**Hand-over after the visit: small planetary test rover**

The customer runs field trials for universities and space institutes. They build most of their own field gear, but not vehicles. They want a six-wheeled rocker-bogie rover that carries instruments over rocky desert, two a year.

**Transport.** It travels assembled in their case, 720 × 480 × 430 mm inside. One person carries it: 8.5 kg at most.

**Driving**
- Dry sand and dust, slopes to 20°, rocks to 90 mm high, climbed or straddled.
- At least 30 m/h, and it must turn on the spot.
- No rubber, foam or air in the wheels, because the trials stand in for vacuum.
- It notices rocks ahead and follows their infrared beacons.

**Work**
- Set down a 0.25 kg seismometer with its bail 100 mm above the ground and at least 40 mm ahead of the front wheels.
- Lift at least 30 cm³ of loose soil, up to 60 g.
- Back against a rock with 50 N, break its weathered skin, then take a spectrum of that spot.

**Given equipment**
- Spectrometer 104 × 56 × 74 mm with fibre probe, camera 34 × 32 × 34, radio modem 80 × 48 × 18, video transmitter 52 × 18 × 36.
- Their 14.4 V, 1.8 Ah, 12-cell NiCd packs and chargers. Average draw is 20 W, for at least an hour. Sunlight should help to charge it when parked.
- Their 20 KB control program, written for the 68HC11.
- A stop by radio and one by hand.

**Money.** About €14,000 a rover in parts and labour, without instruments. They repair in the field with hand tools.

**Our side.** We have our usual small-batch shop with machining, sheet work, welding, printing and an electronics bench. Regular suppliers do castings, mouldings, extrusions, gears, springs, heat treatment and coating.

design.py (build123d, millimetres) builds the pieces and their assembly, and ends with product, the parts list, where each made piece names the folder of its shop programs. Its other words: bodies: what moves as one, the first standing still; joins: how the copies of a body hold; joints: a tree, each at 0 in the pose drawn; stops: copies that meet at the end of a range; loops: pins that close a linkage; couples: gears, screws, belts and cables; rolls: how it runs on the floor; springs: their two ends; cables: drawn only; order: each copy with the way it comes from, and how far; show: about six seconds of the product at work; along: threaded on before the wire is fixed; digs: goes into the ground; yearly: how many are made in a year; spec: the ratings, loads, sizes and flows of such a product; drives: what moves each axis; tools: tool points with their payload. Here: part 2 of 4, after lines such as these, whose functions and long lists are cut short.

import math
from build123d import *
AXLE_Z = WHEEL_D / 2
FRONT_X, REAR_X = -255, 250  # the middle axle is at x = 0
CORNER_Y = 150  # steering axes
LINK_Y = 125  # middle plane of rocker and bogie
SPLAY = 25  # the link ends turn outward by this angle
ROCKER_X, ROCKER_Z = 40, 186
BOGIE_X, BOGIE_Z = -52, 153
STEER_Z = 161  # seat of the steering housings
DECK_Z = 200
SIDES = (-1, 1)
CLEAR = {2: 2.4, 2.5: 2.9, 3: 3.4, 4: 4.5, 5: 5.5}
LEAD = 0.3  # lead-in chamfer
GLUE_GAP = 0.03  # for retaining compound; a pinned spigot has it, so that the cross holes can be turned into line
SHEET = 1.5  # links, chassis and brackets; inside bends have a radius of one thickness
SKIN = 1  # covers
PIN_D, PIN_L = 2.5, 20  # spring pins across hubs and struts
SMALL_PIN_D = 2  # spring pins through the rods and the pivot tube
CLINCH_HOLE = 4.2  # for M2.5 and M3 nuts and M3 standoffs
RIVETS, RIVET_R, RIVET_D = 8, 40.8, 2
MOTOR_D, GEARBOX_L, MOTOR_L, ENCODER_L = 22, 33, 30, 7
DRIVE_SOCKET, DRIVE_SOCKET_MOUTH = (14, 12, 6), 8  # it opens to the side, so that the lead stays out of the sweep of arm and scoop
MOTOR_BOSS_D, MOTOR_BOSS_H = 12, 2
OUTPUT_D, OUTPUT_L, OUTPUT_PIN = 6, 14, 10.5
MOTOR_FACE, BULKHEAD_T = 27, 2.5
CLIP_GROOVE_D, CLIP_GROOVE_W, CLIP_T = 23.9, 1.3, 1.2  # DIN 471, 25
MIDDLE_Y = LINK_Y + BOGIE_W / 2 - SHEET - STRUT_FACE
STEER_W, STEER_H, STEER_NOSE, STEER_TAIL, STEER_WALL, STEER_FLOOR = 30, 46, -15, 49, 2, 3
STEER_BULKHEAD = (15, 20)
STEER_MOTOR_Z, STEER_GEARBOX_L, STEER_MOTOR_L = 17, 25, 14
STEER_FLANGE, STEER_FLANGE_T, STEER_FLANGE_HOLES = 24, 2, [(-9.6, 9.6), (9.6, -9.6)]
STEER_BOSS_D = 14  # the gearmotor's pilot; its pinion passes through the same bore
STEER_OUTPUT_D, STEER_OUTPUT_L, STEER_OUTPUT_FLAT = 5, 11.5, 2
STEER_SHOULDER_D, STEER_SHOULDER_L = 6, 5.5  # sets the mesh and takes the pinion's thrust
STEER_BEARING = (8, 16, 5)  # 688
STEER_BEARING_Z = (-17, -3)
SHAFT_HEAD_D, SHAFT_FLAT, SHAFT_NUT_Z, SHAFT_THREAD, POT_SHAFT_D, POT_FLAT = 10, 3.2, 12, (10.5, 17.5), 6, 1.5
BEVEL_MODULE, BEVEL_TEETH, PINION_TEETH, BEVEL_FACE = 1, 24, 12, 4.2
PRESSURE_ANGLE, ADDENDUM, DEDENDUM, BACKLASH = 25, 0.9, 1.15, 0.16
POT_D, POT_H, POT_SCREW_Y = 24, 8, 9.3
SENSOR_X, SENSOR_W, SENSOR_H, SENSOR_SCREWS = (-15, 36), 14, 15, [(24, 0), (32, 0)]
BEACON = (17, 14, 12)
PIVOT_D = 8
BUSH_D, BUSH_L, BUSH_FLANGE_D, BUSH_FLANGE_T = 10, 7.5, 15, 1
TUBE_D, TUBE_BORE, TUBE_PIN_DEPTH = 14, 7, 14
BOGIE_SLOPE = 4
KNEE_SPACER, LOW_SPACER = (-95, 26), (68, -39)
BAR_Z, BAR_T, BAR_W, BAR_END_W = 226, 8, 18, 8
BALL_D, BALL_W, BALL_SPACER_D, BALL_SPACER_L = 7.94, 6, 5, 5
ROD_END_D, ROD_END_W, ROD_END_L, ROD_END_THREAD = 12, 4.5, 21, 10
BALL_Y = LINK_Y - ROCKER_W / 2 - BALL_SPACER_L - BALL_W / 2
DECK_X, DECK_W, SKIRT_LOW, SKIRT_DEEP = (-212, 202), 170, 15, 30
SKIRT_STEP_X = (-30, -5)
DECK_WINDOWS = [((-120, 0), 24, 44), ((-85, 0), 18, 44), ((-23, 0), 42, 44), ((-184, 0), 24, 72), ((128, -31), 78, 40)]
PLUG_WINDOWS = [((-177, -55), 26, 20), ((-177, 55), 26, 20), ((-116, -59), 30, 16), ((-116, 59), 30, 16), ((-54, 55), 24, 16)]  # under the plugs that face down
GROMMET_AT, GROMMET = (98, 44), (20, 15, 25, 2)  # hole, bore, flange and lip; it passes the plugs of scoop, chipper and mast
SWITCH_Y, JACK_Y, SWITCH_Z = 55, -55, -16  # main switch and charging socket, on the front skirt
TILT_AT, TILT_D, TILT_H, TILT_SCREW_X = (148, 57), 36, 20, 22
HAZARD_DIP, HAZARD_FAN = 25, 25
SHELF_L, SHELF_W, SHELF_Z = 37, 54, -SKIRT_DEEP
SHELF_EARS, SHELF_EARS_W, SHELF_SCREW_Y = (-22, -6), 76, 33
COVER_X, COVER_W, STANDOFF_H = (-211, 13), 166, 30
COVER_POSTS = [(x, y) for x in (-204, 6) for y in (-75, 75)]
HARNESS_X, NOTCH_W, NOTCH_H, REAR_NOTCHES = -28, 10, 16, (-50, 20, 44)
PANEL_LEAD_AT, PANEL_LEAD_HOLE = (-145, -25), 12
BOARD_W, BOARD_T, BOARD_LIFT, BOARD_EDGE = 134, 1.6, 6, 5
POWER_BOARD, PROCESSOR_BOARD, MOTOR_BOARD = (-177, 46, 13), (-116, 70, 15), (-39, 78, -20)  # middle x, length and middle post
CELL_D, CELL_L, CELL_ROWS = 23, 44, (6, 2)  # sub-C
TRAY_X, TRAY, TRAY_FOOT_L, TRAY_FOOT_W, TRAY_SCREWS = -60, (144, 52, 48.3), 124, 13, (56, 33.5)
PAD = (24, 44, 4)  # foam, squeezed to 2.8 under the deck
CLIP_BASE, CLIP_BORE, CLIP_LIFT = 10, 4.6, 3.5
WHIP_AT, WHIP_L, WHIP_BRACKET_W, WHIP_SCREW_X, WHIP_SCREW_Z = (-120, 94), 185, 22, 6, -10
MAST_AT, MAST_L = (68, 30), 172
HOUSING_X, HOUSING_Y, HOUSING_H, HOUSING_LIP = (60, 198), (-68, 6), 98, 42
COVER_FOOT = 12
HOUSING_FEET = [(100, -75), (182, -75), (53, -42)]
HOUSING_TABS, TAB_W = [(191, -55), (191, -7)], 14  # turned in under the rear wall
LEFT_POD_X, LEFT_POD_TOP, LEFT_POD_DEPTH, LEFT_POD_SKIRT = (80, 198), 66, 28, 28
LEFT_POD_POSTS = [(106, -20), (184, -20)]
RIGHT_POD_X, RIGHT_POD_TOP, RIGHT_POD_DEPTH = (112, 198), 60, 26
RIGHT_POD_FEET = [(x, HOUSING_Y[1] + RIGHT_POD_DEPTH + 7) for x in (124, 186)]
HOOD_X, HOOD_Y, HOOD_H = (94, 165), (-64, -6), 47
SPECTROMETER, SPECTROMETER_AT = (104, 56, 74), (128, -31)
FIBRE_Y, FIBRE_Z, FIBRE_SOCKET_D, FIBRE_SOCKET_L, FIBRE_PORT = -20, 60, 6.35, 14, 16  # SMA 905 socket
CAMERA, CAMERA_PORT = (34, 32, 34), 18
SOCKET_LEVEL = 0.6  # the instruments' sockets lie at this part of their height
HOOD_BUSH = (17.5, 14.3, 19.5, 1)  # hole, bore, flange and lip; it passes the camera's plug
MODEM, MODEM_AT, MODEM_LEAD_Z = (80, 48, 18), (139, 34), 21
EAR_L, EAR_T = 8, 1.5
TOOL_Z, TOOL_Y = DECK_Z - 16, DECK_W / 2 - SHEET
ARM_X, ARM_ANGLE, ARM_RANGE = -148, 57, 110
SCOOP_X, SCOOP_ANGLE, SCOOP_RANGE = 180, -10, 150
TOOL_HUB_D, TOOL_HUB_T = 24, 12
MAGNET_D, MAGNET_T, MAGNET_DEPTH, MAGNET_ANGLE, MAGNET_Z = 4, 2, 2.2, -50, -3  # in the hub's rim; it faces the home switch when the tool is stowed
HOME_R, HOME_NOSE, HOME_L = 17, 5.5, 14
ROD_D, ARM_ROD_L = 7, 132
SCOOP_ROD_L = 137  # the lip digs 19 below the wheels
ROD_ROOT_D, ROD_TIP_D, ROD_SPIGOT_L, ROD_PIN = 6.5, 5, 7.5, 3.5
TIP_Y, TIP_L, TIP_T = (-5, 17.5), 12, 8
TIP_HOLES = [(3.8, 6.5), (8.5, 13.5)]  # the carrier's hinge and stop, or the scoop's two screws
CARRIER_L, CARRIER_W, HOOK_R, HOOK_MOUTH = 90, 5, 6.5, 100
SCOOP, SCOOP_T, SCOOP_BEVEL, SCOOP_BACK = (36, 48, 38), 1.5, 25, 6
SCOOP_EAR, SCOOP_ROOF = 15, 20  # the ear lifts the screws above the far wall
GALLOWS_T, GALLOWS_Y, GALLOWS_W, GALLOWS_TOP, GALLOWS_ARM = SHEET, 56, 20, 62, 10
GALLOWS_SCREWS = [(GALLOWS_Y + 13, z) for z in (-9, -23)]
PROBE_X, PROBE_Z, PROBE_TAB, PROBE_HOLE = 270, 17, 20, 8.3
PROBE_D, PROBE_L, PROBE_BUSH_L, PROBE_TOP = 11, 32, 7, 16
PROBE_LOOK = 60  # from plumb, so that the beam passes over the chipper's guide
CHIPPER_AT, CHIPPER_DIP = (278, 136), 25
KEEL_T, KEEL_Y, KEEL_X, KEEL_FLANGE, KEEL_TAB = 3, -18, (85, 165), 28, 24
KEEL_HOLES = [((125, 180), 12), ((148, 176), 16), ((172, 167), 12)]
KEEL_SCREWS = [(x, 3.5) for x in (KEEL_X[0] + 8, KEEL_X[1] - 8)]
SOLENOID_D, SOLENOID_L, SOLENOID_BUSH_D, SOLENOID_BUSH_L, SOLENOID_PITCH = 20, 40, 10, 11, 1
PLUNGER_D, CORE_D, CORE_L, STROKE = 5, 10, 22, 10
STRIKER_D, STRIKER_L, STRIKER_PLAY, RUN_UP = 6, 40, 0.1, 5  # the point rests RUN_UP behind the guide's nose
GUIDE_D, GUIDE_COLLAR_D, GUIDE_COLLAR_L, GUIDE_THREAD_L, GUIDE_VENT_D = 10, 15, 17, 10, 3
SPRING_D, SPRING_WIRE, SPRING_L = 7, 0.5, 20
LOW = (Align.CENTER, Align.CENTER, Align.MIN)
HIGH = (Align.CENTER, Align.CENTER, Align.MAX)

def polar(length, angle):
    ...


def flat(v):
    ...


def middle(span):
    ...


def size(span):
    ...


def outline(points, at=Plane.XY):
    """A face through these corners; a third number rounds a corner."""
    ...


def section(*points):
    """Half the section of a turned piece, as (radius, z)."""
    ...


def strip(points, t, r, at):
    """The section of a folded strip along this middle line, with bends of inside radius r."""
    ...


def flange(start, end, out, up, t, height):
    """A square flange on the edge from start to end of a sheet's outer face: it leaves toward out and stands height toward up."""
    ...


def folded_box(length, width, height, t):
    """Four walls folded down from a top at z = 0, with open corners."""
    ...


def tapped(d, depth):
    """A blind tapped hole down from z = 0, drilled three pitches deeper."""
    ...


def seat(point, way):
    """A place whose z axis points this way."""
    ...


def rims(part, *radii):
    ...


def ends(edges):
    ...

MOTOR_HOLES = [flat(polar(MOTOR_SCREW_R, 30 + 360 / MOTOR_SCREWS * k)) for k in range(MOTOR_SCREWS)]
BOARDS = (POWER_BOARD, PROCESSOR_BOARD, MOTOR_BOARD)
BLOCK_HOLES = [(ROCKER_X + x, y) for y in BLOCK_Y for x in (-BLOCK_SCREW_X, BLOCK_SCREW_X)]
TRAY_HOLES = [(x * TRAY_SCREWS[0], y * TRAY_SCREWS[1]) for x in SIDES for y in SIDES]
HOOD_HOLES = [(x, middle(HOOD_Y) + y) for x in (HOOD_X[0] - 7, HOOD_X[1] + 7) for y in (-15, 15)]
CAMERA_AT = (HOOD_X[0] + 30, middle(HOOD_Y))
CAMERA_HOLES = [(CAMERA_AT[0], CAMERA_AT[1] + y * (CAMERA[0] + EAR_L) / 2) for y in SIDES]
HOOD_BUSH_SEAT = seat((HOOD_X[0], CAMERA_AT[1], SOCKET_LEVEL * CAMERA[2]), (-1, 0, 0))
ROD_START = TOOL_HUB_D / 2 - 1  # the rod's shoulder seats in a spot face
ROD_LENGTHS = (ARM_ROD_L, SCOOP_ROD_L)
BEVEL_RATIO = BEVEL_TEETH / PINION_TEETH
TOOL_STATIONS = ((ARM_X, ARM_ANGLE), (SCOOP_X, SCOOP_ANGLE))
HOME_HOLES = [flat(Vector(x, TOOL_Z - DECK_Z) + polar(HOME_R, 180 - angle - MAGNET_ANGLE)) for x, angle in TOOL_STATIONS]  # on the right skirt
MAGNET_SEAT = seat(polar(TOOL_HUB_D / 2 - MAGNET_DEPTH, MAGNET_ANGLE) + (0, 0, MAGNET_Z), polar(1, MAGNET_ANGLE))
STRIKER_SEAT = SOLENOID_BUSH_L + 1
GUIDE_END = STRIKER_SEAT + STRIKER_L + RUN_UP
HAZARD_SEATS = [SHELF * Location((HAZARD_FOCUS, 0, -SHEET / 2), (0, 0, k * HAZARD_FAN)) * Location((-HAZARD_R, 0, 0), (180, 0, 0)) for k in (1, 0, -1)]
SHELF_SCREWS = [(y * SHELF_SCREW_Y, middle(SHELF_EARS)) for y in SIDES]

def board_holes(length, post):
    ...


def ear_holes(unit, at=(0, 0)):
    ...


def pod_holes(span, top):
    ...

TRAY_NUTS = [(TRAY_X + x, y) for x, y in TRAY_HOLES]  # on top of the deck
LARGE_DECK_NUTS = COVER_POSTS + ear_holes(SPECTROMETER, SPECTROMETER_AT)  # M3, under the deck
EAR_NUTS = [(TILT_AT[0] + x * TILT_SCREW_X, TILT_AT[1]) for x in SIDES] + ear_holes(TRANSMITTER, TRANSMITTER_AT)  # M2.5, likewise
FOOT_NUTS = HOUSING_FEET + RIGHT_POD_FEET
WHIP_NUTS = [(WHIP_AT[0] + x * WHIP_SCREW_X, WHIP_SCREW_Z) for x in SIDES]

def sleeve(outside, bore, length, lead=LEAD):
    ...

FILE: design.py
def make_chassis():
    """An inverted tray. Its side skirts deepen toward the pivot; the right one carries the two tool drives, the front one the switch and the charging socket."""
    front, rear, below, home = DECK_X[0] + 2 * SHEET + 0.1, SKIRT_STEP_X[1], -SKIRT_DEEP - 1, HOME_HOLES[1][0]
    with BuildPart() as chassis:
        with Locations((middle(DECK_X), 0)):
            add(folded_box(size(DECK_X), DECK_W, SKIRT_DEEP, SHEET))
        with BuildSketch(Plane.XZ, mode=Mode.PRIVATE) as relief:
            add(outline([(front, -SKIRT_LOW), (SKIRT_STEP_X[0], -SKIRT_LOW, 10), (rear, -SKIRT_DEEP), (rear, below), (front, below)]))
        extrude(relief.sketch, DECK_W, dir=(0, -1, 0), mode=Mode.SUBTRACT)
        lobe = outline([(ARM_X - 32, -SKIRT_LOW), (ARM_X - 18, -SKIRT_DEEP, 6), (ARM_X + 12, -SKIRT_DEEP, 6), (ARM_X + 26, -SKIRT_LOW)], Plane.XZ)
        extrude(relief.sketch - lobe, DECK_W, dir=(0, 1, 0), mode=Mode.SUBTRACT)
        lobe = outline([(home - 14, -SKIRT_DEEP), (home - 6, -SKIRT_DEEP - 8, 6), (home + 6, -SKIRT_DEEP - 8, 6), (home + 14, -SKIRT_DEEP)], Plane.XZ.offset(-DECK_W / 2))
        extrude(lobe, SHEET, dir=(0, -1, 0))
        with BuildSketch():
            for at, length, width in DECK_WINDOWS + PLUG_WINDOWS:
                with Locations(at):
                    RectangleRounded(length, width, 6)
            with Locations(*[(x + u, v) for x, *sizes in BOARDS for u, v in board_holes(*sizes)], *TRAY_NUTS, *KEEL_SCREWS, *LARGE_DECK_NUTS, *EAR_NUTS, *FOOT_NUTS):
                Circle(CLINCH_HOLE / 2)
            with Locations(*BLOCK_HOLES):
                Circle(CLEAR[3] / 2)
            with Locations(*HOUSING_TABS):
                Circle(CLEAR[2.5] / 2)
            with Locations(GROMMET_AT):
                Circle(GROMMET[0] / 2)
            with Locations(MAST_AT):
                Circle(CLEAR[5] / 2)
        extrude(amount=-SHEET, mode=Mode.SUBTRACT)
        with Locations(seat((ROCKER_X, 0, ROCKER_Z - DECK_Z), (0, 1, 0))):
            Cylinder(TUBE_D / 2 + 0.3, DECK_W, mode=Mode.SUBTRACT)
        with BuildSketch(Plane.XZ.offset(-DECK_W / 2)):
            with Locations((ARM_X, TOOL_Z - DECK_Z), (SCOOP_X, TOOL_Z - DECK_Z)):
                Circle(MOTOR_BOSS_D / 2 + 0.1)
                with Locations(*[(-x, -y) for x, y in MOTOR_HOLES]):  # the drives' sockets face down
                    Circle(2.7 / 2)
            with Locations(*HOME_HOLES):
                Circle(5.2 / 2)
            with Locations(*WHIP_NUTS):
                Circle(CLINCH_HOLE / 2)
        extrude(amount=SHEET, mode=Mode.SUBTRACT)
        with BuildSketch(Plane.XZ.offset(DECK_W / 2)):
            with Locations(*LEFT_POD_POSTS):
                Circle(CLINCH_HOLE / 2)
        extrude(amount=-SHEET, mode=Mode.SUBTRACT)
        with BuildSketch(Plane.YZ.offset(DECK_X[1])):
            with Locations(*GALLOWS_SCREWS):
                Circle(CLINCH_HOLE / 2)
        extrude(amount=-SHEET, mode=Mode.SUBTRACT)
        with BuildSketch(Plane.YZ.offset(DECK_X[0])):
            with Locations((SWITCH_Y, SWITCH_Z)):
                Circle(6.2 / 2)
            with Locations((JACK_Y, SWITCH_Z)):
                Circle(8.2 / 2)
            with Locations(*SHELF_SCREWS):
                Circle(CLEAR[2.5] / 2)
        extrude(amount=SHEET, mode=Mode.SUBTRACT)
    return chassis.part


def make_sensor_bracket():
    """Behind the front skirt; z = 0 is level with the deck. The hazard sensors hang under its shelf."""
    fold = Vector(SHEET / 2, SHELF_Z)
    with BuildPart() as bracket:
        extrude(strip([(fold.X, SHELF_EARS[1]), flat(fold), flat(fold + polar(SHELF_L, HAZARD_DIP))], SHEET, SHEET, Plane.XZ), SHELF_W / 2, both=True)
        with BuildSketch(Plane.YZ):
            with Locations((0, middle(SHELF_EARS))):
                RectangleRounded(SHELF_EARS_W, size(SHELF_EARS), 3)
        extrude(amount=SHEET)
        with Locations(*[seat((0, y, z), (1, 0, 0)) for y, z in SHELF_SCREWS]):
            Cylinder(CLINCH_HOLE / 2, SHEET, align=LOW, mode=Mode.SUBTRACT)
        with Locations(*[place * Pos(*p) for place in HAZARD_SEATS for p in SENSOR_SCREWS]):
            Cylinder(CLINCH_HOLE / 2, SHEET, align=HIGH, mode=Mode.SUBTRACT)
    return bracket.part


def make_battery_tray():
    """z = 0 is the underside of the deck."""
    length, width, depth = TRAY
    half, foot = (width - SKIN) / 2, width / 2 + TRAY_FOOT_W
    with BuildPart() as tray:
        with Locations(Location((0, 0, -depth), (180, 0, 0))):
            add(folded_box(length, width, depth - 4, SKIN))
        extrude(strip([(-foot, -SKIN / 2), (-half, -SKIN / 2), (-half, SKIN / 2 - depth), (half, SKIN / 2 - depth), (half, -SKIN / 2), (foot, -SKIN / 2)], SKIN, SKIN, Plane.YZ), TRAY_FOOT_L / 2, both=True)
        with Locations(*TRAY_HOLES):
            Cylinder(CLEAR[3] / 2, SKIN, align=HIGH, mode=Mode.SUBTRACT)
        with Locations(seat((-length / 2, 0, -4), (1, 0, 0))):
            Cylinder(6, 2 * SKIN, mode=Mode.SUBTRACT)  # way for the lead
    return tray.part


def make_battery_pad():
    with BuildPart() as pad:
        with BuildSketch():
            RectangleRounded(PAD[0], PAD[1], 2)
        extrude(amount=PAD[2])
    return pad.part


def make_electronics_cover():
    """z = 0 is its top."""
    height = STANDOFF_H + SKIN - 0.3
    with BuildPart() as cover:
        with Locations((middle(COVER_X), 0)):
            add(folded_box(size(COVER_X), COVER_W, height, SKIN))
        with Locations(*COVER_POSTS):
            Cylinder(CLEAR[3] / 2, SKIN, align=HIGH, mode=Mode.SUBTRACT)
        with Locations(PANEL_LEAD_AT):
            Cylinder(PANEL_LEAD_HOLE / 2, SKIN, align=HIGH, mode=Mode.SUBTRACT)
        with BuildSketch(Plane.XZ):
            with Locations((HARNESS_X, -height)):
                SlotOverall(2 * NOTCH_H, NOTCH_W, rotation=90)
        extrude(amount=COVER_W, both=True, mode=Mode.SUBTRACT)
        with BuildSketch(Plane.YZ.offset(COVER_X[1])):
            with Locations(*[(y, -height) for y in REAR_NOTCHES]):
                SlotOverall(2 * NOTCH_H, NOTCH_W, rotation=90)
        extrude(amount=-SKIN, mode=Mode.SUBTRACT)
    return cover.part


def board(length, post):
    with BuildPart() as blank:
        with BuildSketch():
            RectangleRounded(length, BOARD_W, 2)
            with Locations(*board_holes(length, post)):
                Circle(3.2 / 2, mode=Mode.SUBTRACT)
        extrude(amount=BOARD_T)
    return blank.part


def make_power_board():
    return board(*POWER_BOARD[1:])


def make_processor_board():
    return board(*PROCESSOR_BOARD[1:])


def make_motor_board():
    return board(*MOTOR_BOARD[1:])


def make_whip_bracket():
    """From the right skirt; z = 0 is level with the deck."""
    reach = WHIP_AT[1] - DECK_W / 2
    with BuildPart() as bracket:
        extrude(strip([(SHEET / 2, -SKIRT_LOW), (SHEET / 2, -SHEET / 2), (reach + 7, -SHEET / 2)], SHEET, SHEET, Plane.YZ), WHIP_BRACKET_W / 2, both=True)
        fillet(bracket.edges().filter_by(Axis.Z).group_by(Axis.Y)[-1], 3)
        with Locations((0, reach)):
            Cylinder(CLEAR[5] / 2, SHEET, align=HIGH, mode=Mode.SUBTRACT)
        with Locations(*[seat((x * WHIP_SCREW_X, 0, WHIP_SCREW_Z), (0, 1, 0)) for x in SIDES]):
            Cylinder(CLEAR[2.5] / 2, SHEET, align=LOW, mode=Mode.SUBTRACT)
    return bracket.part


# ---- Gold housing; z = 0 is the deck
def foot(start, end, out):
    """A foot turned outward from the lower edge of a wall's outer face."""
    back = Vector(out) * -SKIN + Vector(0, 0, 2 * SKIN + 0.01)
    return flange(Vector(start) + back, Vector(end) + back, (0, 0, -1), out, SKIN, COVER_FOOT + SKIN)


def make_instrument_housing():
    (front, rear), (left, right), wall = HOUSING_X, HOUSING_Y, HOUSING_H - 2 * SKIN - 0.01
    with BuildPart() as housing:
        with Locations((middle(HOUSING_X), middle(HOUSING_Y), HOUSING_H)):
            add(folded_box(size(HOUSING_X), size(HOUSING_Y), wall, SKIN))
        with Locations((middle(HOUSING_X), right)):
            Box(size(HOUSING_X), 2 * SKIN, HOUSING_H - HOUSING_LIP, align=LOW, mode=Mode.SUBTRACT)  # open below the right lip
        add(foot((HOUSING_FEET[0][0] - 8, left, 0), (HOUSING_FEET[1][0] + 8, left, 0), (0, -1, 0)))
        add(foot((front, HOUSING_FEET[2][1] - 16, 0), (front, HOUSING_FEET[2][1] + 16, 0), (-1, 0, 0)))
        with Locations(*HOUSING_FEET):
            Cylinder(CLEAR[2.5] / 2, SKIN, align=LOW, mode=Mode.SUBTRACT)
        for x, y in HOUSING_TABS:
            add(flange((rear, y - TAB_W / 2, HOUSING_H - wall), (rear, y + TAB_W / 2, HOUSING_H - wall), (0, 0, -1), (-1, 0, 0), SKIN, COVER_FOOT + SKIN))
            with Locations((x, y)):
                Cylinder(CLINCH_HOLE / 2, SKIN, align=LOW, mode=Mode.SUBTRACT)
        with BuildSketch(Plane.XY.offset(HOUSING_H)):
            with Locations(*HOOD_HOLES, *CAMERA_HOLES):
                Circle(CLINCH_HOLE / 2)
        extrude(amount=-SKIN, mode=Mode.SUBTRACT)
        with BuildSketch(Plane.XZ.offset(-left)):
            with Locations(*pod_holes(LEFT_POD_X, LEFT_POD_TOP), *ear_holes(MODEM, MODEM_AT)):
                Circle(CLINCH_HOLE / 2)
        extrude(amount=-SKIN, mode=Mode.SUBTRACT)
        with BuildSketch(Plane.XZ.offset(-right)):
            with Locations(*pod_holes(RIGHT_POD_X, RIGHT_POD_TOP)):
                Circle(CLINCH_HOLE / 2)
        extrude(amount=SKIN, mode=Mode.SUBTRACT)
        with Locations(seat((rear, FIBRE_Y, FIBRE_Z), (1, 0, 0))):
            Cylinder(FIBRE_PORT / 2, SKIN, align=HIGH, mode=Mode.SUBTRACT)
    return housing.part


def pod(span, top, depth, skirt):
    """A side cover: x as on the deck, y up, z outward from the housing's wall. Its face may hang below the deck as a skirt."""
    (front, rear), edge = span, 2 * SKIN + 0.01
    low = [(front + edge, 0.5), (front + 16, -skirt, 4), (rear - edge, -skirt, 4)] if skirt else [(front + edge, edge), (rear - edge, edge)]
    with BuildPart() as cover:
        extrude(outline([*low, (rear - edge, top - edge), (front + edge, top - edge)], Plane.XY.offset(depth)), -SKIN)
        for x, way in ((front + edge, -1), (rear - edge, 1)):
            add(flange((x, edge + 0.2, depth), (x, top - edge - 0.2, depth), (way, 0, 0), (0, 0, -1), SKIN, depth - 0.3))
        lid = strip([(depth - SKIN / 2, top - edge), (depth - SKIN / 2, top - SKIN / 2), (SKIN / 2, top - SKIN / 2), (SKIN / 2, top + COVER_FOOT)], SKIN, SKIN, Plane.ZY.offset(-middle(span)))
        extrude(lid, size(span) / 2 - edge - 0.2, both=True)
        with Locations(*pod_holes(span, top)):
            Cylinder(CLEAR[2.5] / 2, SKIN, align=LOW, mode=Mode.SUBTRACT)
    return cover.part


def make_left_pod():
    with BuildPart() as cover:
        add(pod(LEFT_POD_X, LEFT_POD_TOP, LEFT_POD_DEPTH, LEFT_POD_SKIRT))
        with BuildSketch(Plane.YZ.offset(LEFT_POD_X[0])):
            with Locations((MODEM_LEAD_Z, 0)):
                SlotOverall(2 * NOTCH_H, NOTCH_W, rotation=90)  # slips over the modem's lead
        extrude(amount=SKIN, mode=Mode.SUBTRACT)
        with Locations(*[(x, y, LEFT_POD_DEPTH) for x, y in LEFT_POD_POSTS]):
            Cylinder(CLEAR[3] / 2, SKIN, align=HIGH, mode=Mode.SUBTRACT)
    return cover.part


def make_right_pod():
    low, inside = 2 * SKIN + 0.01, RIGHT_POD_DEPTH - SKIN
    with BuildPart() as cover:
        add(pod(RIGHT_POD_X, RIGHT_POD_TOP, RIGHT_POD_DEPTH, 0))
        for x, y in RIGHT_POD_FEET:
            add(flange((x - TAB_W / 2, low, inside), (x + TAB_W / 2, low, inside), (0, -1, 0), (0, 0, 1), SKIN, COVER_FOOT + SKIN))
            with Locations(seat((x, 0, y - HOUSING_Y[1]), (0, 1, 0))):
                Cylinder(CLEAR[2.5] / 2, SKIN, align=LOW, mode=Mode.SUBTRACT)
    return mirror(cover.part, Plane.XY)


def make_camera_hood():
    """z = 0 is the top of the housing."""
    with BuildPart() as hood:
        with Locations((middle(HOOD_X), middle(HOOD_Y), HOOD_H)):
            add(folded_box(size(HOOD_X), size(HOOD_Y), HOOD_H - 2 * SKIN - 0.01, SKIN))
        for x, way in zip(HOOD_X, SIDES):
            add(foot((x, HOOD_Y[0] + 8, 0), (x, HOOD_Y[1] - 8, 0), (way, 0, 0)))
        with Locations(*HOOD_HOLES):
            Cylinder(CLEAR[2.5] / 2, SKIN, align=LOW, mode=Mode.SUBTRACT)
        with Locations(seat((HOOD_X[1], CAMERA_AT[1], CAMERA[2] / 2 + 3), (1, 0, 0))):
            Cylinder(CAMERA_PORT / 2, SKIN, align=HIGH, mode=Mode.SUBTRACT)
        with Locations(HOOD_BUSH_SEAT):
            Cylinder(HOOD_BUSH[0] / 2, SKIN, align=HIGH, mode=Mode.SUBTRACT)  # the camera's lead loops out in front
    return hood.part


# ---- Tools; x runs out along the rod, z along the drive's shaft
def make_tool_hub():
    pocket = MAGNET_D / 2 + 0.05
    with BuildPart() as hub:
        Cylinder(TOOL_HUB_D / 2, TOOL_HUB_T)
        Cylinder(OUTPUT_D / 2, TOOL_HUB_T, mode=Mode.SUBTRACT)
        chamfer(hub.edges().filter_by(GeomType.CIRCLE), LEAD)
        Cylinder(PIN_D / 2, TOOL_HUB_D + 2, rotation=(90, 0, 0), mode=Mode.SUBTRACT)
        with Locations(seat((ROD_START, 0, 0), (1, 0, 0))):
            Cylinder(4, 2, align=LOW, mode=Mode.SUBTRACT)
            Cylinder(ROD_ROOT_D / 2, ROD_START, align=HIGH, mode=Mode.SUBTRACT)
        with Locations((ROD_START - ROD_PIN, 0)):
            Cylinder(SMALL_PIN_D / 2, TOOL_HUB_T, mode=Mode.SUBTRACT)
        with Locations(MAGNET_SEAT):
            add(Solid.revolve(section((0, -0.6 * pocket), (pocket, 0), (pocket, 2 * MAGNET_T), (0, 2 * MAGNET_T)), 360, Axis.Z), mode=Mode.SUBTRACT)
    return hub.part


def tool_rod(length):
    """Bonded and pinned at both ends; the stouter spigot is the hub's."""
    root, tip, end = (ROD_ROOT_D - GLUE_GAP) / 2, (ROD_TIP_D - GLUE_GAP) / 2, length + ROD_SPIGOT_L
    with BuildPart() as rod:
        revolve(section((0, -ROD_SPIGOT_L), (root, -ROD_SPIGOT_L), (root, 0), (ROD_D / 2, 0), (ROD_D / 2, length), (tip, length), (tip, end), (0, end)), Axis.Z)
        chamfer(ends(rod.edges().filter_by(GeomType.CIRCLE)), LEAD)
        with Locations(*[seat((0, 0, z), (1, 0, 0)) for z in (-ROD_PIN, length + ROD_PIN)]):
            Cylinder(SMALL_PIN_D / 2, 2 * ROD_D, mode=Mode.SUBTRACT)
    return rod.part


def make_arm_rod():
    return tool_rod(ARM_ROD_L)


def make_scoop_rod():
    return tool_rod(SCOOP_ROD_L)


def make_tip_block():
    with BuildPart() as block:
        with BuildSketch():
            with Locations((TIP_L / 2, middle(TIP_Y))):
                RectangleRounded(TIP_L, size(TIP_Y), 1.5)
            with Locations(*TIP_HOLES):
                Circle(3 / 2, mode=Mode.SUBTRACT)  # M3
            with Locations((ROD_PIN, 0)):
                Circle(SMALL_PIN_D / 2, mode=Mode.SUBTRACT)
        extrude(amount=TIP_T / 2, both=True)
        with Locations(seat((0, 0, 0), (1, 0, 0))):
            Cylinder(ROD_TIP_D / 2, TIP_L, align=LOW, mode=Mode.SUBTRACT)
        chamfer(rims(block.part, ROD_TIP_D / 2).sort_by(Axis.X)[0], LEAD)
    return block.part


def make_carrier_link():
    """Folds out over the top onto a stop, where the load keeps it. The seismometer's bail hangs in its hook, and leaves it when the rover backs off."""
    with BuildPart() as link:
        with BuildSketch():
            Circle(5)
            Rectangle(CARRIER_L, CARRIER_W, align=(Align.MAX, Align.CENTER))
            with Locations((-CARRIER_L, 0)):
                Circle(HOOK_R)
                Circle(HOOK_R - 3, mode=Mode.SUBTRACT)
                Rectangle(2 * HOOK_R, 4, rotation=HOOK_MOUTH, align=(Align.MIN, Align.CENTER), mode=Mode.SUBTRACT)
            Circle(3.2 / 2, mode=Mode.SUBTRACT)
        extrude(amount=SHEET)
    return link.part


def make_scoop():
    """A channel whose floor lies on z = 0, with the bevelled lip toward +x. The outer wall rises as an ear for the tip block."""
    (length, width, height), run = SCOOP, SCOOP_T / math.tan(math.radians(SCOOP_BEVEL))
    half, top = (width - SCOOP_T) / 2, height + SCOOP_EAR
    with BuildPart() as scoop:
        extrude(strip([(-half, height), (-half, SCOOP_T / 2), (half, SCOOP_T / 2), (half, top)], SCOOP_T, SCOOP_T, Plane.YZ), length, dir=(1, 0, 0))
        extrude(outline([(0, 0), (length - 5, 0), (length - 5, 12), (length - 10, height), (length - 10, top, 3), (0, top, 3)], Plane.XZ), width, both=True, mode=Mode.INTERSECT)
        extrude(outline([(length - 6, 0), (length - run, 0), (length, SCOOP_T), (length - 6, SCOOP_T)], Plane.XZ), width / 2 - 2 * SCOOP_T, both=True)
        with Locations(*[seat((y + SCOOP_BACK, width / 2, top - x), (0, 1, 0)) for x, y in TIP_HOLES]):
            Cylinder(CLEAR[3] / 2, SCOOP_T, align=HIGH, mode=Mode.SUBTRACT)
    return scoop.part


def make_scoop_back():
    """Back and roof, welded into the channel with an unbroken seam: raised, the scoop is a tight cup of 37 cm3."""
    _, width, height = SCOOP
    with BuildPart() as back:
        extrude(strip([(SCOOP_T / 2, SCOOP_T), (SCOOP_T / 2, height - SCOOP_T / 2), (SCOOP_ROOF, height - SCOOP_T / 2)], SCOOP_T, SCOOP_T, Plane.XZ), width / 2 - SCOOP_T, both=True)
        fillet(back.edges().filter_by(Axis.X).group_by(Axis.Z)[0], SCOOP_T)
    return back.part


def make_probe_bracket():
    """A gallows on the rear skirt for the spectrometer's probe: x from the skirt, y up from the deck, z toward the left."""
    t, edge, reach = GALLOWS_T, 2 * GALLOWS_T + 0.01, PROBE_X - DECK_X[1]
    seat_y, near, far = PROBE_Z + edge, reach - PROBE_TAB / 2, reach + PROBE_TAB / 2
    with BuildPart() as bracket:
        extrude(outline([(edge, -SKIRT_DEEP), (GALLOWS_W, -SKIRT_DEEP, 3), (GALLOWS_W, GALLOWS_TOP - GALLOWS_ARM - 6, 3), (near - 6, seat_y), (far, seat_y), (far, seat_y + GALLOWS_ARM - 1, 2),
                         (near, seat_y + GALLOWS_ARM), (GALLOWS_W - 6, GALLOWS_TOP, 6), (edge, GALLOWS_TOP, 3)]), t)
        add(flange((edge, -SKIRT_DEEP, t), (edge, -3, t), (-1, 0, 0), (0, 0, -1), t, 24))
        add(flange((near, seat_y, 0), (far, seat_y, 0), (0, -1, 0), (0, 0, 1), t, PROBE_TAB + 4))
        with Locations(*[seat((0, z, GALLOWS_Y - y), (1, 0, 0)) for y, z in GALLOWS_SCREWS]):
            Cylinder(CLEAR[3] / 2, t, align=LOW, mode=Mode.SUBTRACT)
        with Locations(seat((reach, PROBE_Z, PROBE_TAB / 2 + 4), (0, 1, 0))):
            Cylinder(PROBE_HOLE / 2, t, align=LOW, mode=Mode.SUBTRACT)
    return bracket.part


def make_chipper_bracket():
    """A keel under the deck that passes below the rear skirt: x aft, y up from the ground, z toward the left from its outer face."""
    t, edge, (front, rear) = KEEL_T, 2 * KEEL_T + 0.01, KEEL_X
    top, along, shoulder = DECK_Z - SHEET - edge, polar(1, -CHIPPER_DIP), Vector(CHIPPER_AT)
    low, high = (shoulder + along * (t - edge) + polar(side * KEEL_TAB / 2, 90 - CHIPPER_DIP) for side in SIDES)
    with BuildPart() as bracket:
        extrude(outline([(front, top), (front, top - 10, 4), flat(low), flat(high), (DECK_X[1] - 6, DECK_Z - SKIRT_DEEP - 2, 10), (rear, top - 4, 4), (rear, top)]), -t)
        for at, d in KEEL_HOLES:
            with Locations(at):
                Cylinder(d / 2, t, align=HIGH, mode=Mode.SUBTRACT)
        add(flange((front, top, 0), (rear, top, 0), (0, 1, 0), (0, 0, -1), t, KEEL_FLANGE))
        add(flange(low, high, along, (0, 0, -1), t, KEEL_TAB / 2 - KEEL_Y))
        with Locations(*[seat((x, DECK_Z - SHEET, KEEL_Y - y), (0, 1, 0)) for x, y in KEEL_SCREWS]):
            Cylinder(CLEAR[3] / 2, t, align=HIGH, mode=Mode.SUBTRACT)
        with Locations(seat(shoulder + (0, 0, KEEL_Y), along)):
            Cylinder(SOLENOID_BUSH_D / 2 + 0.1, t, align=LOW, mode=Mode.SUBTRACT)
    return bracket.part


def make_chipper_guide():
    """The solenoid's nut and the striker's bearing. The rover backs until this nose meets the rock; it takes the push and leaves the striker its run-up."""
    bore, bush, r, collar = STRIKER_D / 2, SOLENOID_BUSH_D / 2, GUIDE_D / 2, GUIDE_COLLAR_D / 2
    core, threaded, neck = bush - SOLENOID_PITCH / 2, KEEL_T + GUIDE_THREAD_L, KEEL_T + GUIDE_COLLAR_L
    drilled = threaded + 3 * SOLENOID_PITCH
    with BuildPart() as guide:
        revolve(section((bush, KEEL_T), (collar, KEEL_T), (collar, neck), (r, neck + collar - r), (r, GUIDE_END), (bore, GUIDE_END),
                        (bore, drilled + 0.6 * (core - bore)), (core, drilled), (core, threaded), (bush, threaded)), Axis.Z)  # M10 x 1
        chamfer(rims(guide.part, r).sort_by(Axis.Z)[-1], 1)
        with Locations(seat((0, 0, drilled), (1, 0, 0))):
            Cylinder(GUIDE_VENT_D / 2, GUIDE_COLLAR_D + 2, mode=Mode.SUBTRACT)  # for a pin spanner, and to let dust out
    return guide.part


def make_chipper_tip():
    """The striker; it points to -z."""
    r = (STRIKER_D - STRIKER_PLAY) / 2
    with BuildPart() as tip:
        revolve(section((0, 0), (r, 0), (r, 4 - STRIKER_L), (0.4, -STRIKER_L), (0, -STRIKER_L)), Axis.Z)
        add(tapped(3, 6), mode=Mode.SUBTRACT)
    return tip.part


# ---- Bought parts
HEADS = {"ISO7380": {2.5: (4.7, 1.4, 1.5), 3: (5.7, 1.65, 2)}, "ISO4762": {2: (3.8, 2, 1.5), 2.5: (4.5, 2.5, 2), 3: (5.5, 3, 2.5)}}


def make_screw(standard, d, length):
    across, high, key = HEADS[standard][d]
    crown = [(across / 2, 0.25), (across * 0.4, high * 0.7), (across * 0.24, high)] if standard == "ISO7380" else [(across / 2, high)]
    with BuildPart() as screw:
        revolve(section((0, -length), (d / 2 - 0.3, -length), (d / 2, 0.3 - length), (d / 2, 0), (across / 2, 0), *crown, (0, high)), Axis.Z)
        with BuildSketch(Plane.XY.offset(high)):
            RegularPolygon(key / 2, 6, major_radius=False)
        extrude(amount=-0.6 * high, mode=Mode.SUBTRACT)
    return screw.part


def make_set_screw():
    with BuildPart() as screw:
        Cylinder(2, 5, align=HIGH)
        chamfer(screw.edges().sort_by(Axis.Z)[0], 0.45)
        with BuildSketch():
            RegularPolygon(1, 6, major_radius=False)
        extrude(amount=-2, mode=Mode.SUBTRACT)
    return screw.part


def make_nut(d, across, high, collar=0):
    with BuildPart() as nut:
        with BuildSketch():
            RegularPolygon(across / 2, 6, major_radius=False)
        extrude(amount=high)
        if collar:
            Cylinder(across * 0.46, high + collar, align=LOW)
        Cylinder(d / 2, high + collar, align=LOW, mode=Mode.SUBTRACT)
    return nut.part


def make_spring_pin(d, length):
    with BuildPart() as pin:
        Cylinder(d / 2, length, align=LOW)
        chamfer(pin.edges().filter_by(GeomType.CIRCLE), d / 10)
        Cylinder(0.3 * d, length, align=LOW, mode=Mode.SUBTRACT)
        Box(d, 0.1 * d, length, align=(Align.MIN, Align.CENTER, Align.MIN), mode=Mode.SUBTRACT)
    return pin.part


def make_clinch_nut(d):
    with BuildPart() as nut:
        revolve(section((d / 2, -0.9), (CLINCH_HOLE / 2, -0.9), (CLINCH_HOLE / 2, 0), (3.15, 0), (3.15, 1.5), (d / 2, 1.5)), Axis.Z)
    return nut.part


def make_rivet(grip):
    r, head = RIVET_D / 2, 0.875 * RIVET_D
    with BuildPart() as rivet:
        revolve(section((0, 1.2), (r, 0.9), (head, 0), (r, 0), (r, -grip), (head, -grip), (r, -grip - 0.9), (0, -grip - 1.2)), Axis.Z)
    return rivet.part


def make_inner_ring(bore, outside, width):
    with BuildPart() as ring:
        add(sleeve(bore + 0.32 * (outside - bore), bore, width, 0))
        chamfer(rims(ring.part, bore / 2), 0.25)
    return ring.part


def make_outer_ring(bore, outside, width):
    return sleeve(outside, bore + 0.32 * (outside - bore) + 0.5, width)


def make_circlip():
    inner, lug, gap = CLIP_GROOVE_D / 2, 4.4, 4.2
    with BuildPart() as clip:
        with BuildSketch():
            with Locations((0, 0.6)):
                Circle(inner + 2.4)
            Rectangle(gap + 8, inner + lug, align=(Align.CENTER, Align.MAX))
            Circle(inner + lug, mode=Mode.INTERSECT)
            Circle(inner, mode=Mode.SUBTRACT)
            Rectangle(gap, 2 * inner, align=(Align.CENTER, Align.MAX), mode=Mode.SUBTRACT)
            with Locations((-gap, -13.7), (gap, -13.7)):
                Circle(1, mode=Mode.SUBTRACT)
        extrude(amount=CLIP_T)
    return clip.part


def make_bush():
    with BuildPart() as bush:
        revolve(section((PIVOT_D / 2, BUSH_FLANGE_T - BUSH_L), (BUSH_D / 2 - 0.2, BUSH_FLANGE_T - BUSH_L), (BUSH_D / 2, BUSH_FLANGE_T - BUSH_L + 0.6), (BUSH_D / 2, 0),
                        (BUSH_FLANGE_D / 2, 0), (BUSH_FLANGE_D / 2, BUSH_FLANGE_T), (PIVOT_D / 2, BUSH_FLANGE_T, 0.9)), Axis.Z)
    return bush.part


def make_gearbox():
    """Five planetary stages; the face is z = 0."""
    with BuildPart() as gearbox:
        Cylinder(MOTOR_D / 2, GEARBOX_L, align=HIGH)
        chamfer(gearbox.edges().filter_by(GeomType.CIRCLE), 0.4)
        Cylinder(MOTOR_BOSS_D / 2, MOTOR_BOSS_H, align=LOW)
        Cylinder(OUTPUT_D / 2 + 0.05, 8, mode=Mode.SUBTRACT)
        with Locations(*MOTOR_HOLES):
            Cylinder(2.5 / 2, 4.5, align=HIGH, mode=Mode.SUBTRACT)
    return gearbox.part


def make_motor():
    with BuildPart() as motor:
        with Locations((0, 0, -GEARBOX_L)):
            Cylinder(MOTOR_D / 2 - 0.1, MOTOR_L, align=HIGH)
    return motor.part


def make_encoder():
    """Mask, optical pair and magnetic detent under one cap, with the keyed socket of the whole drive, which opens toward +y."""
    tail, (width, _, height), end = -GEARBOX_L - MOTOR_L - ENCODER_L, DRIVE_SOCKET, (Align.CENTER, Align.MAX, Align.CENTER)
    with BuildPart() as encoder:
        with Locations((0, 0, tail)):
            Cylinder(MOTOR_D / 2 - 0.3, ENCODER_L, align=LOW)
        with Locations((0, DRIVE_SOCKET_MOUTH, tail - height / 2)):
            Box(*DRIVE_SOCKET, align=end)
            Box(width - 2, 5, height - 2, align=end, mode=Mode.SUBTRACT)
    return encoder.part


def make_output_shaft():
    with BuildPart() as shaft:
        with Locations((0, 0, -4)):
            Cylinder(OUTPUT_D / 2, OUTPUT_L + 4, align=LOW)
        chamfer(shaft.edges().sort_by(Axis.Z)[-1], 0.4)
        with Locations(seat((0, 0, OUTPUT_PIN), (1, 0, 0))):
            Cylinder(PIN_D / 2, 2 * OUTPUT_D, mode=Mode.SUBTRACT)
    return shaft.part


def make_steering_gearbox():
    with BuildPart() as gearbox:
        with BuildSketch():
            RectangleRounded(STEER_FLANGE, STEER_FLANGE, 2.4)
            with Locations(*[(-y, z) for y, z in STEER_FLANGE_HOLES]):
                Circle(2.7 / 2, mode=Mode.SUBTRACT)
        extrude(amount=-STEER_FLANGE_T)
        Cylinder(MOTOR_D / 2, STEER_GEARBOX_L, align=HIGH)
        Cylinder(STEER_BOSS_D / 2, MOTOR_BOSS_H, align=LOW)
        chamfer(rims(gearbox.part, STEER_BOSS_D / 2).sort_by(Axis.Z)[-1], LEAD)
        Cylinder(STEER_SHOULDER_D / 2 + 0.05, 8, mode=Mode.SUBTRACT)
    return gearbox.part


def make_steering_motor():
    with BuildPart() as motor:
        with Locations((0, 0, -STEER_GEARBOX_L)):
            Cylinder(MOTOR_D / 2 - 0.1, STEER_MOTOR_L, align=HIGH)
        fillet(motor.edges().sort_by(Axis.Z)[0], 1)
        with Locations((0, 3, -STEER_GEARBOX_L - STEER_MOTOR_L)):
            Box(8, 5, 3, align=HIGH)  # socket
    return motor.part


def d_bore(d, to_flat, length):
    with BuildPart() as bore:
        Cylinder(d / 2, length, align=LOW)
        with Locations((to_flat, 0)):
            Box(d, d, length, align=(Align.MIN, Align.CENTER, Align.MIN), mode=Mode.SUBTRACT)
    return bore.part

def make_steering_output():
    with BuildPart() as shaft:
        add(d_bore(STEER_OUTPUT_D, STEER_OUTPUT_FLAT, STEER_OUTPUT_L))
        chamfer(shaft.faces().sort_by(Axis.Z)[-1].edges(), LEAD)
        with Locations((0, 0, -4)):
            Cylinder(STEER_SHOULDER_D / 2, STEER_SHOULDER_L + 4, align=LOW)
    return shaft.part


def bevel_gear(teeth, mate, apex, hub, front, phase):
    """Straight teeth that run to an apex on the z axis. hub: the half section behind them; front: the face inside them; phase: the angle of a gap."""
    cone, alpha = math.atan2(teeth, mate), math.radians(PRESSURE_ANGLE)
    length = BEVEL_MODULE * math.hypot(teeth, mate) / 2
    pitch, toe = length * math.tan(cone), 1 - BEVEL_FACE / length  # the pitch radius on the back cone, and the scale of the inner end

    def place(out, across=0, scale=1):
        return Vector(length * math.sin(cone) + out * math.cos(cone), across, out * math.sin(cone) - length * math.cos(cone)) * scale + Vector(0, 0, apex)

    def flank(side, scale):
        for radius in (pitch - DEDENDUM, pitch, pitch + ADDENDUM + 0.2):
            roll = math.acos(min(1, pitch * math.cos(alpha) / radius))
            half = (math.pi * BEVEL_MODULE + BACKLASH) / 4 / pitch + math.tan(roll) - roll - math.tan(alpha) + alpha
            yield place(radius * math.cos(half) - pitch, side * radius * math.sin(half), scale)

    def gap(scale):
        a, b = (list(flank(side, scale)) for side in SIDES)
        over = [p + place(1, 0, scale) - place(0, 0, scale) for p in (a[2], b[2])]
        return Wire([Edge.make_three_point_arc(*a), *Wire.make_polygon([a[2], *over, b[2]], close=False).edges(), Edge.make_three_point_arc(*b[::-1]), Edge.make_line(b[0], a[0])])

    rim = [(p.X, p.Z) for p in (place(-DEDENDUM - 0.6), place(ADDENDUM), place(ADDENDUM, 0, toe), place(-DEDENDUM - 0.2, 0, toe))]
    with BuildPart() as gear:
        revolve(section(*hub, *rim, (rim[-1][0] - 0.3, front), (0, front)), Axis.Z)
        with PolarLocations(0, teeth, phase):
            add(Solid.make_loft([gap(toe - 0.1), gap(1.04)], ruled=True), mode=Mode.SUBTRACT)
    return gear.part


def make_bevel_wheel():
    base = STEER_BEARING_Z[1] + STEER_BEARING[2]
    with BuildPart() as wheel:
        add(bevel_gear(BEVEL_TEETH, PINION_TEETH, STEER_MOTOR_Z, [(0, base), (5.2, base), (5.2, 5), (7, 5), (7, 8)], SHAFT_NUT_Z, 0))
        Cylinder(STEER_BEARING[0] / 2, STEER_FLOOR + 1, align=LOW, mode=Mode.SUBTRACT)
        add(d_bore(STEER_BEARING[0], SHAFT_FLAT, STEER_MOTOR_Z), mode=Mode.SUBTRACT)
    return wheel.part


def make_bevel_pinion():
    """On the motor's axis, from the gearbox face."""
    with BuildPart() as pinion:
        add(bevel_gear(PINION_TEETH, BEVEL_TEETH, STEER_BULKHEAD[1], [(0, STEER_SHOULDER_L), (4.2, STEER_SHOULDER_L)], STEER_OUTPUT_L, 180 / PINION_TEETH))
        add(d_bore(STEER_OUTPUT_D + GLUE_GAP, STEER_OUTPUT_FLAT + GLUE_GAP / 2, STEER_BULKHEAD[1]), mode=Mode.SUBTRACT)
    return pinion.part


def make_pot_body():
    with BuildPart() as body:
        Cylinder(POT_D / 2, POT_H, align=HIGH)
        Cylinder(4.05, POT_H, align=HIGH, mode=Mode.SUBTRACT)
        with Locations((0, 0, -POT_H / 2)):
            Cylinder(6.55, 2.1, mode=Mode.SUBTRACT)
        with Locations((0, -POT_SCREW_Y), (0, POT_SCREW_Y)):
            Cylinder(2 / 2, 5, align=HIGH, mode=Mode.SUBTRACT)
    return body.part


def make_pot_rotor():
    with BuildPart() as rotor:
        with Locations((0, 0, -POT_H / 2)):
            Cylinder(4, POT_H - 1)
            Cylinder(6.5, 2)
        with Locations((0, 0, -POT_H)):
            add(d_bore(POT_SHAFT_D, POT_FLAT, POT_H), mode=Mode.SUBTRACT)
    return rotor.part


def make_proximity_sensor():
    with BuildPart() as sensor:
        with Locations((middle(SENSOR_X), 0)):
            Box(size(SENSOR_X), SENSOR_W, SENSOR_H, align=LOW)
        fillet(sensor.edges().filter_by(Axis.X).group_by(Axis.Z)[-1], 1.5)
        with Locations(*SENSOR_SCREWS):
            Cylinder(2.7 / 2, SENSOR_H, align=LOW, mode=Mode.SUBTRACT)
        with Locations(*[seat((SENSOR_X[0], 0, z), (1, 0, 0)) for z in (4.2, 10.6)]):
            Cylinder(2.7, 1, align=LOW, mode=Mode.SUBTRACT)  # emitter and receiver
    return sensor.part


def make_beacon_receiver():
    with BuildPart() as receiver:
        Box(*BEACON, align=LOW)
        fillet(receiver.edges().filter_by(Axis.Z), 1.5)
        with Locations((-BEACON[0] / 2, 0, BEACON[2] / 2)):
            Box(2, 8, 6, mode=Mode.SUBTRACT)  # window
    return receiver.part


def make_rod_end():
    with BuildPart() as body:
        Cylinder(ROD_END_D / 2, ROD_END_W, rotation=(90, 0, 0))
        fillet(body.edges().filter_by(GeomType.CIRCLE), 0.7)
        with Locations((0, 0, -ROD_END_L)):
            Cylinder(3.25, ROD_END_L - 5, align=LOW)
            add(make_nut(3, 7, 3))
            Cylinder(3 / 2, ROD_END_THREAD, align=LOW, mode=Mode.SUBTRACT)
        Sphere(BALL_D / 2 + 0.03, mode=Mode.SUBTRACT)
    return body.part


def make_rod_end_ball():
    with BuildPart() as ball:
        Sphere(BALL_D / 2)
        Box(BALL_D, BALL_W, BALL_D, mode=Mode.INTERSECT)
        Cylinder(3 / 2, BALL_W, rotation=(90, 0, 0), mode=Mode.SUBTRACT)
    return ball.part


def make_standoff(length):
    with BuildPart() as standoff:
        with BuildSketch():
            RegularPolygon(5.5 / 2, 6, major_radius=False)
        extrude(amount=length)
        Cylinder(3 / 2, 6, align=HIGH)
        with Locations((0, 0, length)):
            Cylinder(3 / 2, 7, align=HIGH, mode=Mode.SUBTRACT)
    return standoff.part


def make_grommet(hole, bore, outside, lip, wall):
    with BuildPart() as grommet:
        revolve(section((bore / 2, lip), (outside / 2, lip), (outside / 2, 0), (hole / 2, 0), (hole / 2, -wall), (outside / 2, -wall), (outside / 2, -wall - lip), (bore / 2, -wall - lip)), Axis.Z)
    return grommet.part


def make_cable_clip():
    """The cable runs along x through the origin; the adhesive base lies below."""
    with BuildPart() as clip:
        Cylinder(CLIP_BORE / 2 + 0.8, 4, rotation=(0, 90, 0))
        with BuildSketch(Plane.XY.offset(-CLIP_LIFT)):
            RectangleRounded(CLIP_BASE, CLIP_BASE, 2)
        extrude(amount=1)
        Cylinder(CLIP_BORE / 2, 4, rotation=(0, 90, 0), mode=Mode.SUBTRACT)
    return clip.part


def make_battery():
    with BuildPart() as pack:
        with BuildSketch():
            with GridLocations(CELL_D, CELL_D, *CELL_ROWS):
                Circle(CELL_D / 2 + 0.5)
            Rectangle(CELL_D * (CELL_ROWS[0] - 1), CELL_D)
        extrude(amount=CELL_L + 0.5)
    return pack.part


def make_block(length, width, height):
    with BuildPart() as block:
        Box(length, width, height, align=LOW)
    return block.part


def make_unit(unit, screw=2.5):
    """An instrument in its own case, with two fixing ears and a socket."""
    length, width, height = unit
    with BuildPart() as case:
        Box(length, width, height, align=LOW)
        fillet(case.edges().filter_by(Axis.X).group_by(Axis.Z)[-1], 2)
        Box(length + 2 * EAR_L, min(width, 16), EAR_T, align=LOW)
        with Locations(*ear_holes(unit)):
            Cylinder(CLEAR[screw] / 2, EAR_T, align=LOW, mode=Mode.SUBTRACT)
        with Locations((-length / 2, 0, height * SOCKET_LEVEL)):
            Box(6, 12, 6, mode=Mode.SUBTRACT)
    return case.part


def make_spectrometer():
    """The fibre's socket stands beside the rear ear, clear of its screw."""
    with BuildPart() as spectrometer:
        add(make_unit(SPECTROMETER, 3))
        with Locations(seat((SPECTROMETER[0] / 2, FIBRE_Y - SPECTROMETER_AT[1], FIBRE_Z), (1, 0, 0))):
            add(sleeve(FIBRE_SOCKET_D, 3.2, FIBRE_SOCKET_L, 0))
    return spectrometer.part


def make_probe():
    """Hangs by its threaded bush; z = 0 is its shoulder. A prism behind the slanted window looks down and toward +x."""
    r = PROBE_D / 2
    with BuildPart() as probe:
        revolve(section((0, PROBE_TOP), (2.5, PROBE_TOP), (2.5, PROBE_BUSH_L), (4, PROBE_BUSH_L), (4, 0), (r, 0), (r, -PROBE_L - r + 1), (0, -PROBE_L - r + 1)), Axis.Z)  # M8 x 0.75
        with Locations(Location((0, 0, -PROBE_L), (0, 180 - PROBE_LOOK, 0))):
            Box(2 * PROBE_D, 2 * PROBE_D, PROBE_D, align=LOW, mode=Mode.SUBTRACT)
            Cylinder(r - 2, 0.5, align=HIGH, mode=Mode.SUBTRACT)
    return probe.part


def make_camera():
    """The lens looks toward +x; the ears lie across it."""
    width, length, height = CAMERA
    with BuildPart() as camera:
        Box(length, width, height, align=LOW)
        fillet(camera.edges().filter_by(Axis.X).group_by(Axis.Z)[-1], 2)
        Box(16, width + 2 * EAR_L, EAR_T, align=LOW)
        with Locations(*[(y, x) for x, y in ear_holes(CAMERA)]):
            Cylinder(CLEAR[2.5] / 2, EAR_T, align=LOW, mode=Mode.SUBTRACT)
        with Locations((-length / 2, 0, height * SOCKET_LEVEL)):
            Box(6, 12, 6, mode=Mode.SUBTRACT)  # socket
        with Locations(seat((length / 2, 0, height / 2 + 3), (1, 0, 0))):
            add(sleeve(CAMERA_PORT - 2, CAMERA_PORT - 6, 21, 0))
    return camera.part


def make_inclinometer():
    with BuildPart() as sensor:
        Cylinder(TILT_D / 2, TILT_H, align=LOW)
        fillet(sensor.edges().sort_by(Axis.Z)[-1], 14)
        with BuildSketch():
            SlotCenterToCenter(2 * TILT_SCREW_X, 10)
            with Locations((-TILT_SCREW_X, 0), (TILT_SCREW_X, 0)):
                Circle(CLEAR[2.5] / 2, mode=Mode.SUBTRACT)
        extrude(amount=EAR_T)
    return sensor.part


def make_switch():
    """Its body seats behind the panel at z = 0."""
    with BuildPart() as switch:
        Box(13, 8, 10, align=HIGH)
        Cylinder(3, 8, align=LOW)  # M6 x 0.75
        with Locations(Location((0, 0, 7), (0, 8, 0))):
            Cone(1.1, 1.5, 9, align=LOW)
        with Locations(*[(x * 4.5, 0, -10) for x in SIDES]):
            Box(0.8, 2, 5, align=HIGH)
    return switch.part


def make_jack():
    """Its flange seats on the panel at z = 0."""
    with BuildPart() as jack:
        revolve(section((1.05, 0), (1.05, -9), (2.85, -9), (2.85, 2), (5, 2), (5, 0), (4, 0), (4, -8), (3.25, -8), (3.25, -13), (0, -13), (0, 0)), Axis.Z)  # M8 x 1
    return jack.part


def make_home_switch():
    """Its hexagon seats behind the skirt at z = 0."""
    with BuildPart() as switch:
        with BuildSketch():
            RegularPolygon(7 / 2, 6, major_radius=False)
        extrude(amount=-3)
        Cylinder(5 / 2, HOME_NOSE, align=LOW)  # M5
        Cylinder(5 / 2, HOME_L, align=HIGH)
    return switch.part


def make_magnet():
    with BuildPart() as magnet:
        Cylinder(MAGNET_D / 2, MAGNET_T, align=LOW)
        chamfer(magnet.edges().filter_by(GeomType.CIRCLE), 0.15)
    return magnet.part


def make_whip():
    with BuildPart() as whip:
        revolve(section((0, -7), (2.5, -7), (2.5, 0), (4, 0), (4, 9), (2, 18), (0.8, 18), (0.8, WHIP_L - 3), (1.3, WHIP_L - 3), (1.3, WHIP_L), (0, WHIP_L)), Axis.Z)  # M5 stud
    return whip.part


def make_mast():
    with BuildPart() as mast:
        revolve(section((0, -7), (2.5, -7), (2.5, 0), (4.5, 0), (4.5, 12), (2.2, 16), (2.2, MAST_L - 28), (3, MAST_L - 28), (3, MAST_L - 20), (1.3, MAST_L - 20), (1.3, MAST_L), (0, MAST_L)), Axis.Z)  # M5 stud
        with Locations((0, 0, MAST_L)):
            Cylinder(1.6, 36, rotation=(90, 0, 0))
    return mast.part


def make_solenoid():
    """Held by its threaded bush; z = 0 is its shoulder."""
    r, bush, bore, core, back = SOLENOID_D / 2, SOLENOID_BUSH_D / 2, PLUNGER_D / 2 + 0.05, CORE_D / 2 + 0.1, 2 - SOLENOID_L
    with BuildPart() as case:
        revolve(section((bore, SOLENOID_BUSH_L), (bush, SOLENOID_BUSH_L), (bush, 0), (r, 0), (r, -SOLENOID_L), (bore, -SOLENOID_L),  # M10 x 1
                        (bore, back), (core, back), (core, back + CORE_L + STROKE), (bore, back + CORE_L + STROKE)), Axis.Z)
        chamfer([rims(case.part, bush).sort_by(Axis.Z)[-1], rims(case.part, r).sort_by(Axis.Z)[0]], 0.5)
    return case.part


def make_plunger():
    r, core, back, tail = PLUNGER_D / 2, CORE_D / 2, 2 - SOLENOID_L, -SOLENOID_L - SPRING_L
    with BuildPart() as plunger:
        revolve(section((0, tail - 1.5), (core, tail - 1.5), (core, tail), (r, tail), (r, back), (core, back), (core, back + CORE_L), (r, back + CORE_L),
                        (r, STRIKER_SEAT), (1.5, STRIKER_SEAT), (1.5, STRIKER_SEAT + 5), (0, STRIKER_SEAT + 5)), Axis.Z)  # M3
    return plunger.part


def make_return_spring():
    return sleeve(SPRING_D, SPRING_D - 2 * SPRING_WIRE, SPRING_L, 0)  # the envelope of the coils


# ---- Places. Wheels: 1 front left, 2 rear left, 3 front right, 4 rear right, 5 and 6 middle. Sides: 1 left, 2 right.
def outboard(x, y, z, lean=0):
    """z points away from the body, y up."""
    side = math.copysign(1, y)
    return Plane((x, y, z), (-side, 0, 0), (0, side, 0)).location * Rot(0, 0, -side * lean)


def on(place, points, z, way=1):
    return [place * seat((x, y, z), (0, 0, way)) for x, y in points]


CORNER_AT = [(x, side * CORNER_Y) for side in SIDES for x in (FRONT_X, REAR_X)]
WHEELS = [outboard(x, y, AXLE_Z) for x, y in CORNER_AT] + [outboard(0, side * MIDDLE_Y, AXLE_Z, BOGIE_SLOPE) for side in SIDES]
TYRES = [outboard(x, y, AXLE_Z) for x, y in CORNER_AT + [(0, side * MIDDLE_Y) for side in SIDES]]
CORNERS = [Location((x, y, STEER_Z), (0, 0, -math.copysign(SPLAY, y) if x < 0 else 180 + math.copysign(SPLAY, y))) for x, y in CORNER_AT]
SHAFTS = [Pos(x, y, STEER_Z) for x, y in CORNER_AT]
STEER_MOTORS = [c * Plane((STEER_BULKHEAD[1], 0, STEER_MOTOR_Z), (0, -1, 0), (-1, 0, 0)).location for c in CORNERS]
PINIONS = [m * Rot(0, 0, BEVEL_RATIO * c.orientation.Z) for m, c in zip(STEER_MOTORS, CORNERS)]  # in mesh with the wheels straight
LIDS = [c * Pos(0, 0, STEER_H) for c in CORNERS]
ROCKERS = [Pos(ROCKER_X, side * LINK_Y, ROCKER_Z) * Plane.XZ.location for side in SIDES]
BOGIES = [Pos(BOGIE_X, side * LINK_Y, BOGIE_Z) * Plane.XZ.location * Rot(0, 0, BOGIE_SLOPE) for side in SIDES]
ROCKER_PINS = [outboard(ROCKER_X, side * LINK_Y, ROCKER_Z) for side in SIDES]
BOGIE_PINS = [outboard(BOGIE_X, side * LINK_Y, BOGIE_Z) for side in SIDES]
DECK = Pos(0, 0, DECK_Z)
BAR = Pos(ROCKER_X, 0, BAR_Z)
BALLS = [(Vector(ROCKER_X, side * BALL_Y, BAR_Z), Vector(ROCKER_X + KNEE_SPACER[0], side * BALL_Y, ROCKER_Z + KNEE_SPACER[1])) for side in SIDES]
ROD_ENDS = [Plane(a, Vector(0, 1, 0).cross(a - b), a - b).location for pair in BALLS for a, b in (pair, pair[::-1])]
BALL_SEATS = [seat(p, (0, side * way, 0)) for side, pair in zip(SIDES, BALLS) for p, way in zip(pair, (1, -1))]  # z toward the screw's head
TIE_L = (BALLS[0][0] - BALLS[0][1]).length
TOOL_MOTORS = [outboard(x, TOOL_Y, TOOL_Z) * Rot(0, 0, 180) for x, _ in TOOL_STATIONS]
TOOLS = [outboard(x, TOOL_Y, TOOL_Z) * Pos(0, 0, OUTPUT_PIN) * Rot(0, 0, angle) for x, angle in TOOL_STATIONS]
HOMES = [outboard(x, TOOL_Y, DECK_Z + z) for x, z in HOME_HOLES]
RODS = [t * Plane((ROD_START, 0, 0), (0, 0, 1), (1, 0, 0)).location for t in TOOLS]
TIPS = [t * Pos(ROD_START + length, 0, 0) * Rot(180, 0, 0) for t, length in zip(TOOLS, ROD_LENGTHS)]  # z inboard
CARRIER = TIPS[0] * Pos(*TIP_HOLES[0], TIP_T / 2)
SCOOP_AT = TIPS[1] * Plane((SCOOP[2] + SCOOP_EAR, -SCOOP_BACK, TIP_T / 2 + SCOOP[1] / 2), (0, 1, 0), (-1, 0, 0)).location
MOTORS = [w * Pos(0, 0, MOTOR_FACE) for w in WHEELS] + TOOL_MOTORS
OUTPUTS = [w * Pos(0, 0, MOTOR_FACE) for w in TYRES] + [t * Pos(0, 0, -OUTPUT_PIN) * Rot(0, 0, 90) for t in TOOLS]
GALLOWS = Pos(DECK_X[1], GALLOWS_Y, DECK_Z) * Plane.XZ.location
KEEL = Pos(0, KEEL_Y, 0) * Plane.XZ.location
CHIPPER = Location((CHIPPER_AT[0], 0, CHIPPER_AT[1]), (0, 90 + CHIPPER_DIP, 0))
CHIPPED = (CHIPPER * Pos(0, 0, GUIDE_END)).position
PROBE_Y = GALLOWS_Y - PROBE_TAB / 2 - 4
PROBE_REACH = (DECK_Z + PROBE_Z - PROBE_L - CHIPPED.Z) * math.tan(math.radians(PROBE_LOOK))
PROBE = Location((PROBE_X, PROBE_Y, DECK_Z + PROBE_Z), (0, 0, math.degrees(math.asin((CHIPPED.Y - PROBE_Y) / PROBE_REACH))))  # it sees the chipped spot once the rover has pulled straight ahead
SENSOR_BRACKET = DECK * Pos(DECK_X[0] + SHEET, 0)
HAZARDS = [SENSOR_BRACKET * place for place in HAZARD_SEATS]
SENSORS = [p * Pos(0, 0, SHEET) for p in LIDS] + HAZARDS
SHELF_SEATS = on(SENSOR_BRACKET * Plane.YZ.location, SHELF_SCREWS, -SHEET, -1)
BRACKET_NUT_SEATS = [p * seat((0, 0, -2 * SHEET), (0, 0, -1)) for p in SHELF_SEATS] + [q for p in HAZARDS for q in on(p, SENSOR_SCREWS, -SHEET, -1)]
TRAY_AT = Pos(TRAY_X, 0, DECK_Z - SHEET)
COVER = Pos(0, 0, DECK_Z + STANDOFF_H + SKIN)
BOARD_AT = [Pos(x, 0, DECK_Z - SHEET + BOARD_LIFT) for x, *_ in BOARDS]
BOARD_POSTS = [at * Pos(*p) for at, (_, *sizes) in zip(BOARD_AT, BOARDS) for p in board_holes(*sizes)]
ROOF = Pos(0, 0, DECK_Z + HOUSING_H)
WALLS = [Pos(0, y, DECK_Z) * Plane.XZ.location for y in HOUSING_Y]
INSTRUMENT_SEATS = on(WALLS[0], ear_holes(MODEM, MODEM_AT), 0) + on(ROOF, CAMERA_HOLES, 0)
POD_SEATS = on(WALLS[0], pod_holes(LEFT_POD_X, LEFT_POD_TOP), 0) + on(WALLS[1], pod_holes(RIGHT_POD_X, RIGHT_POD_TOP), 0, -1) + on(ROOF, HOOD_HOLES, 0)
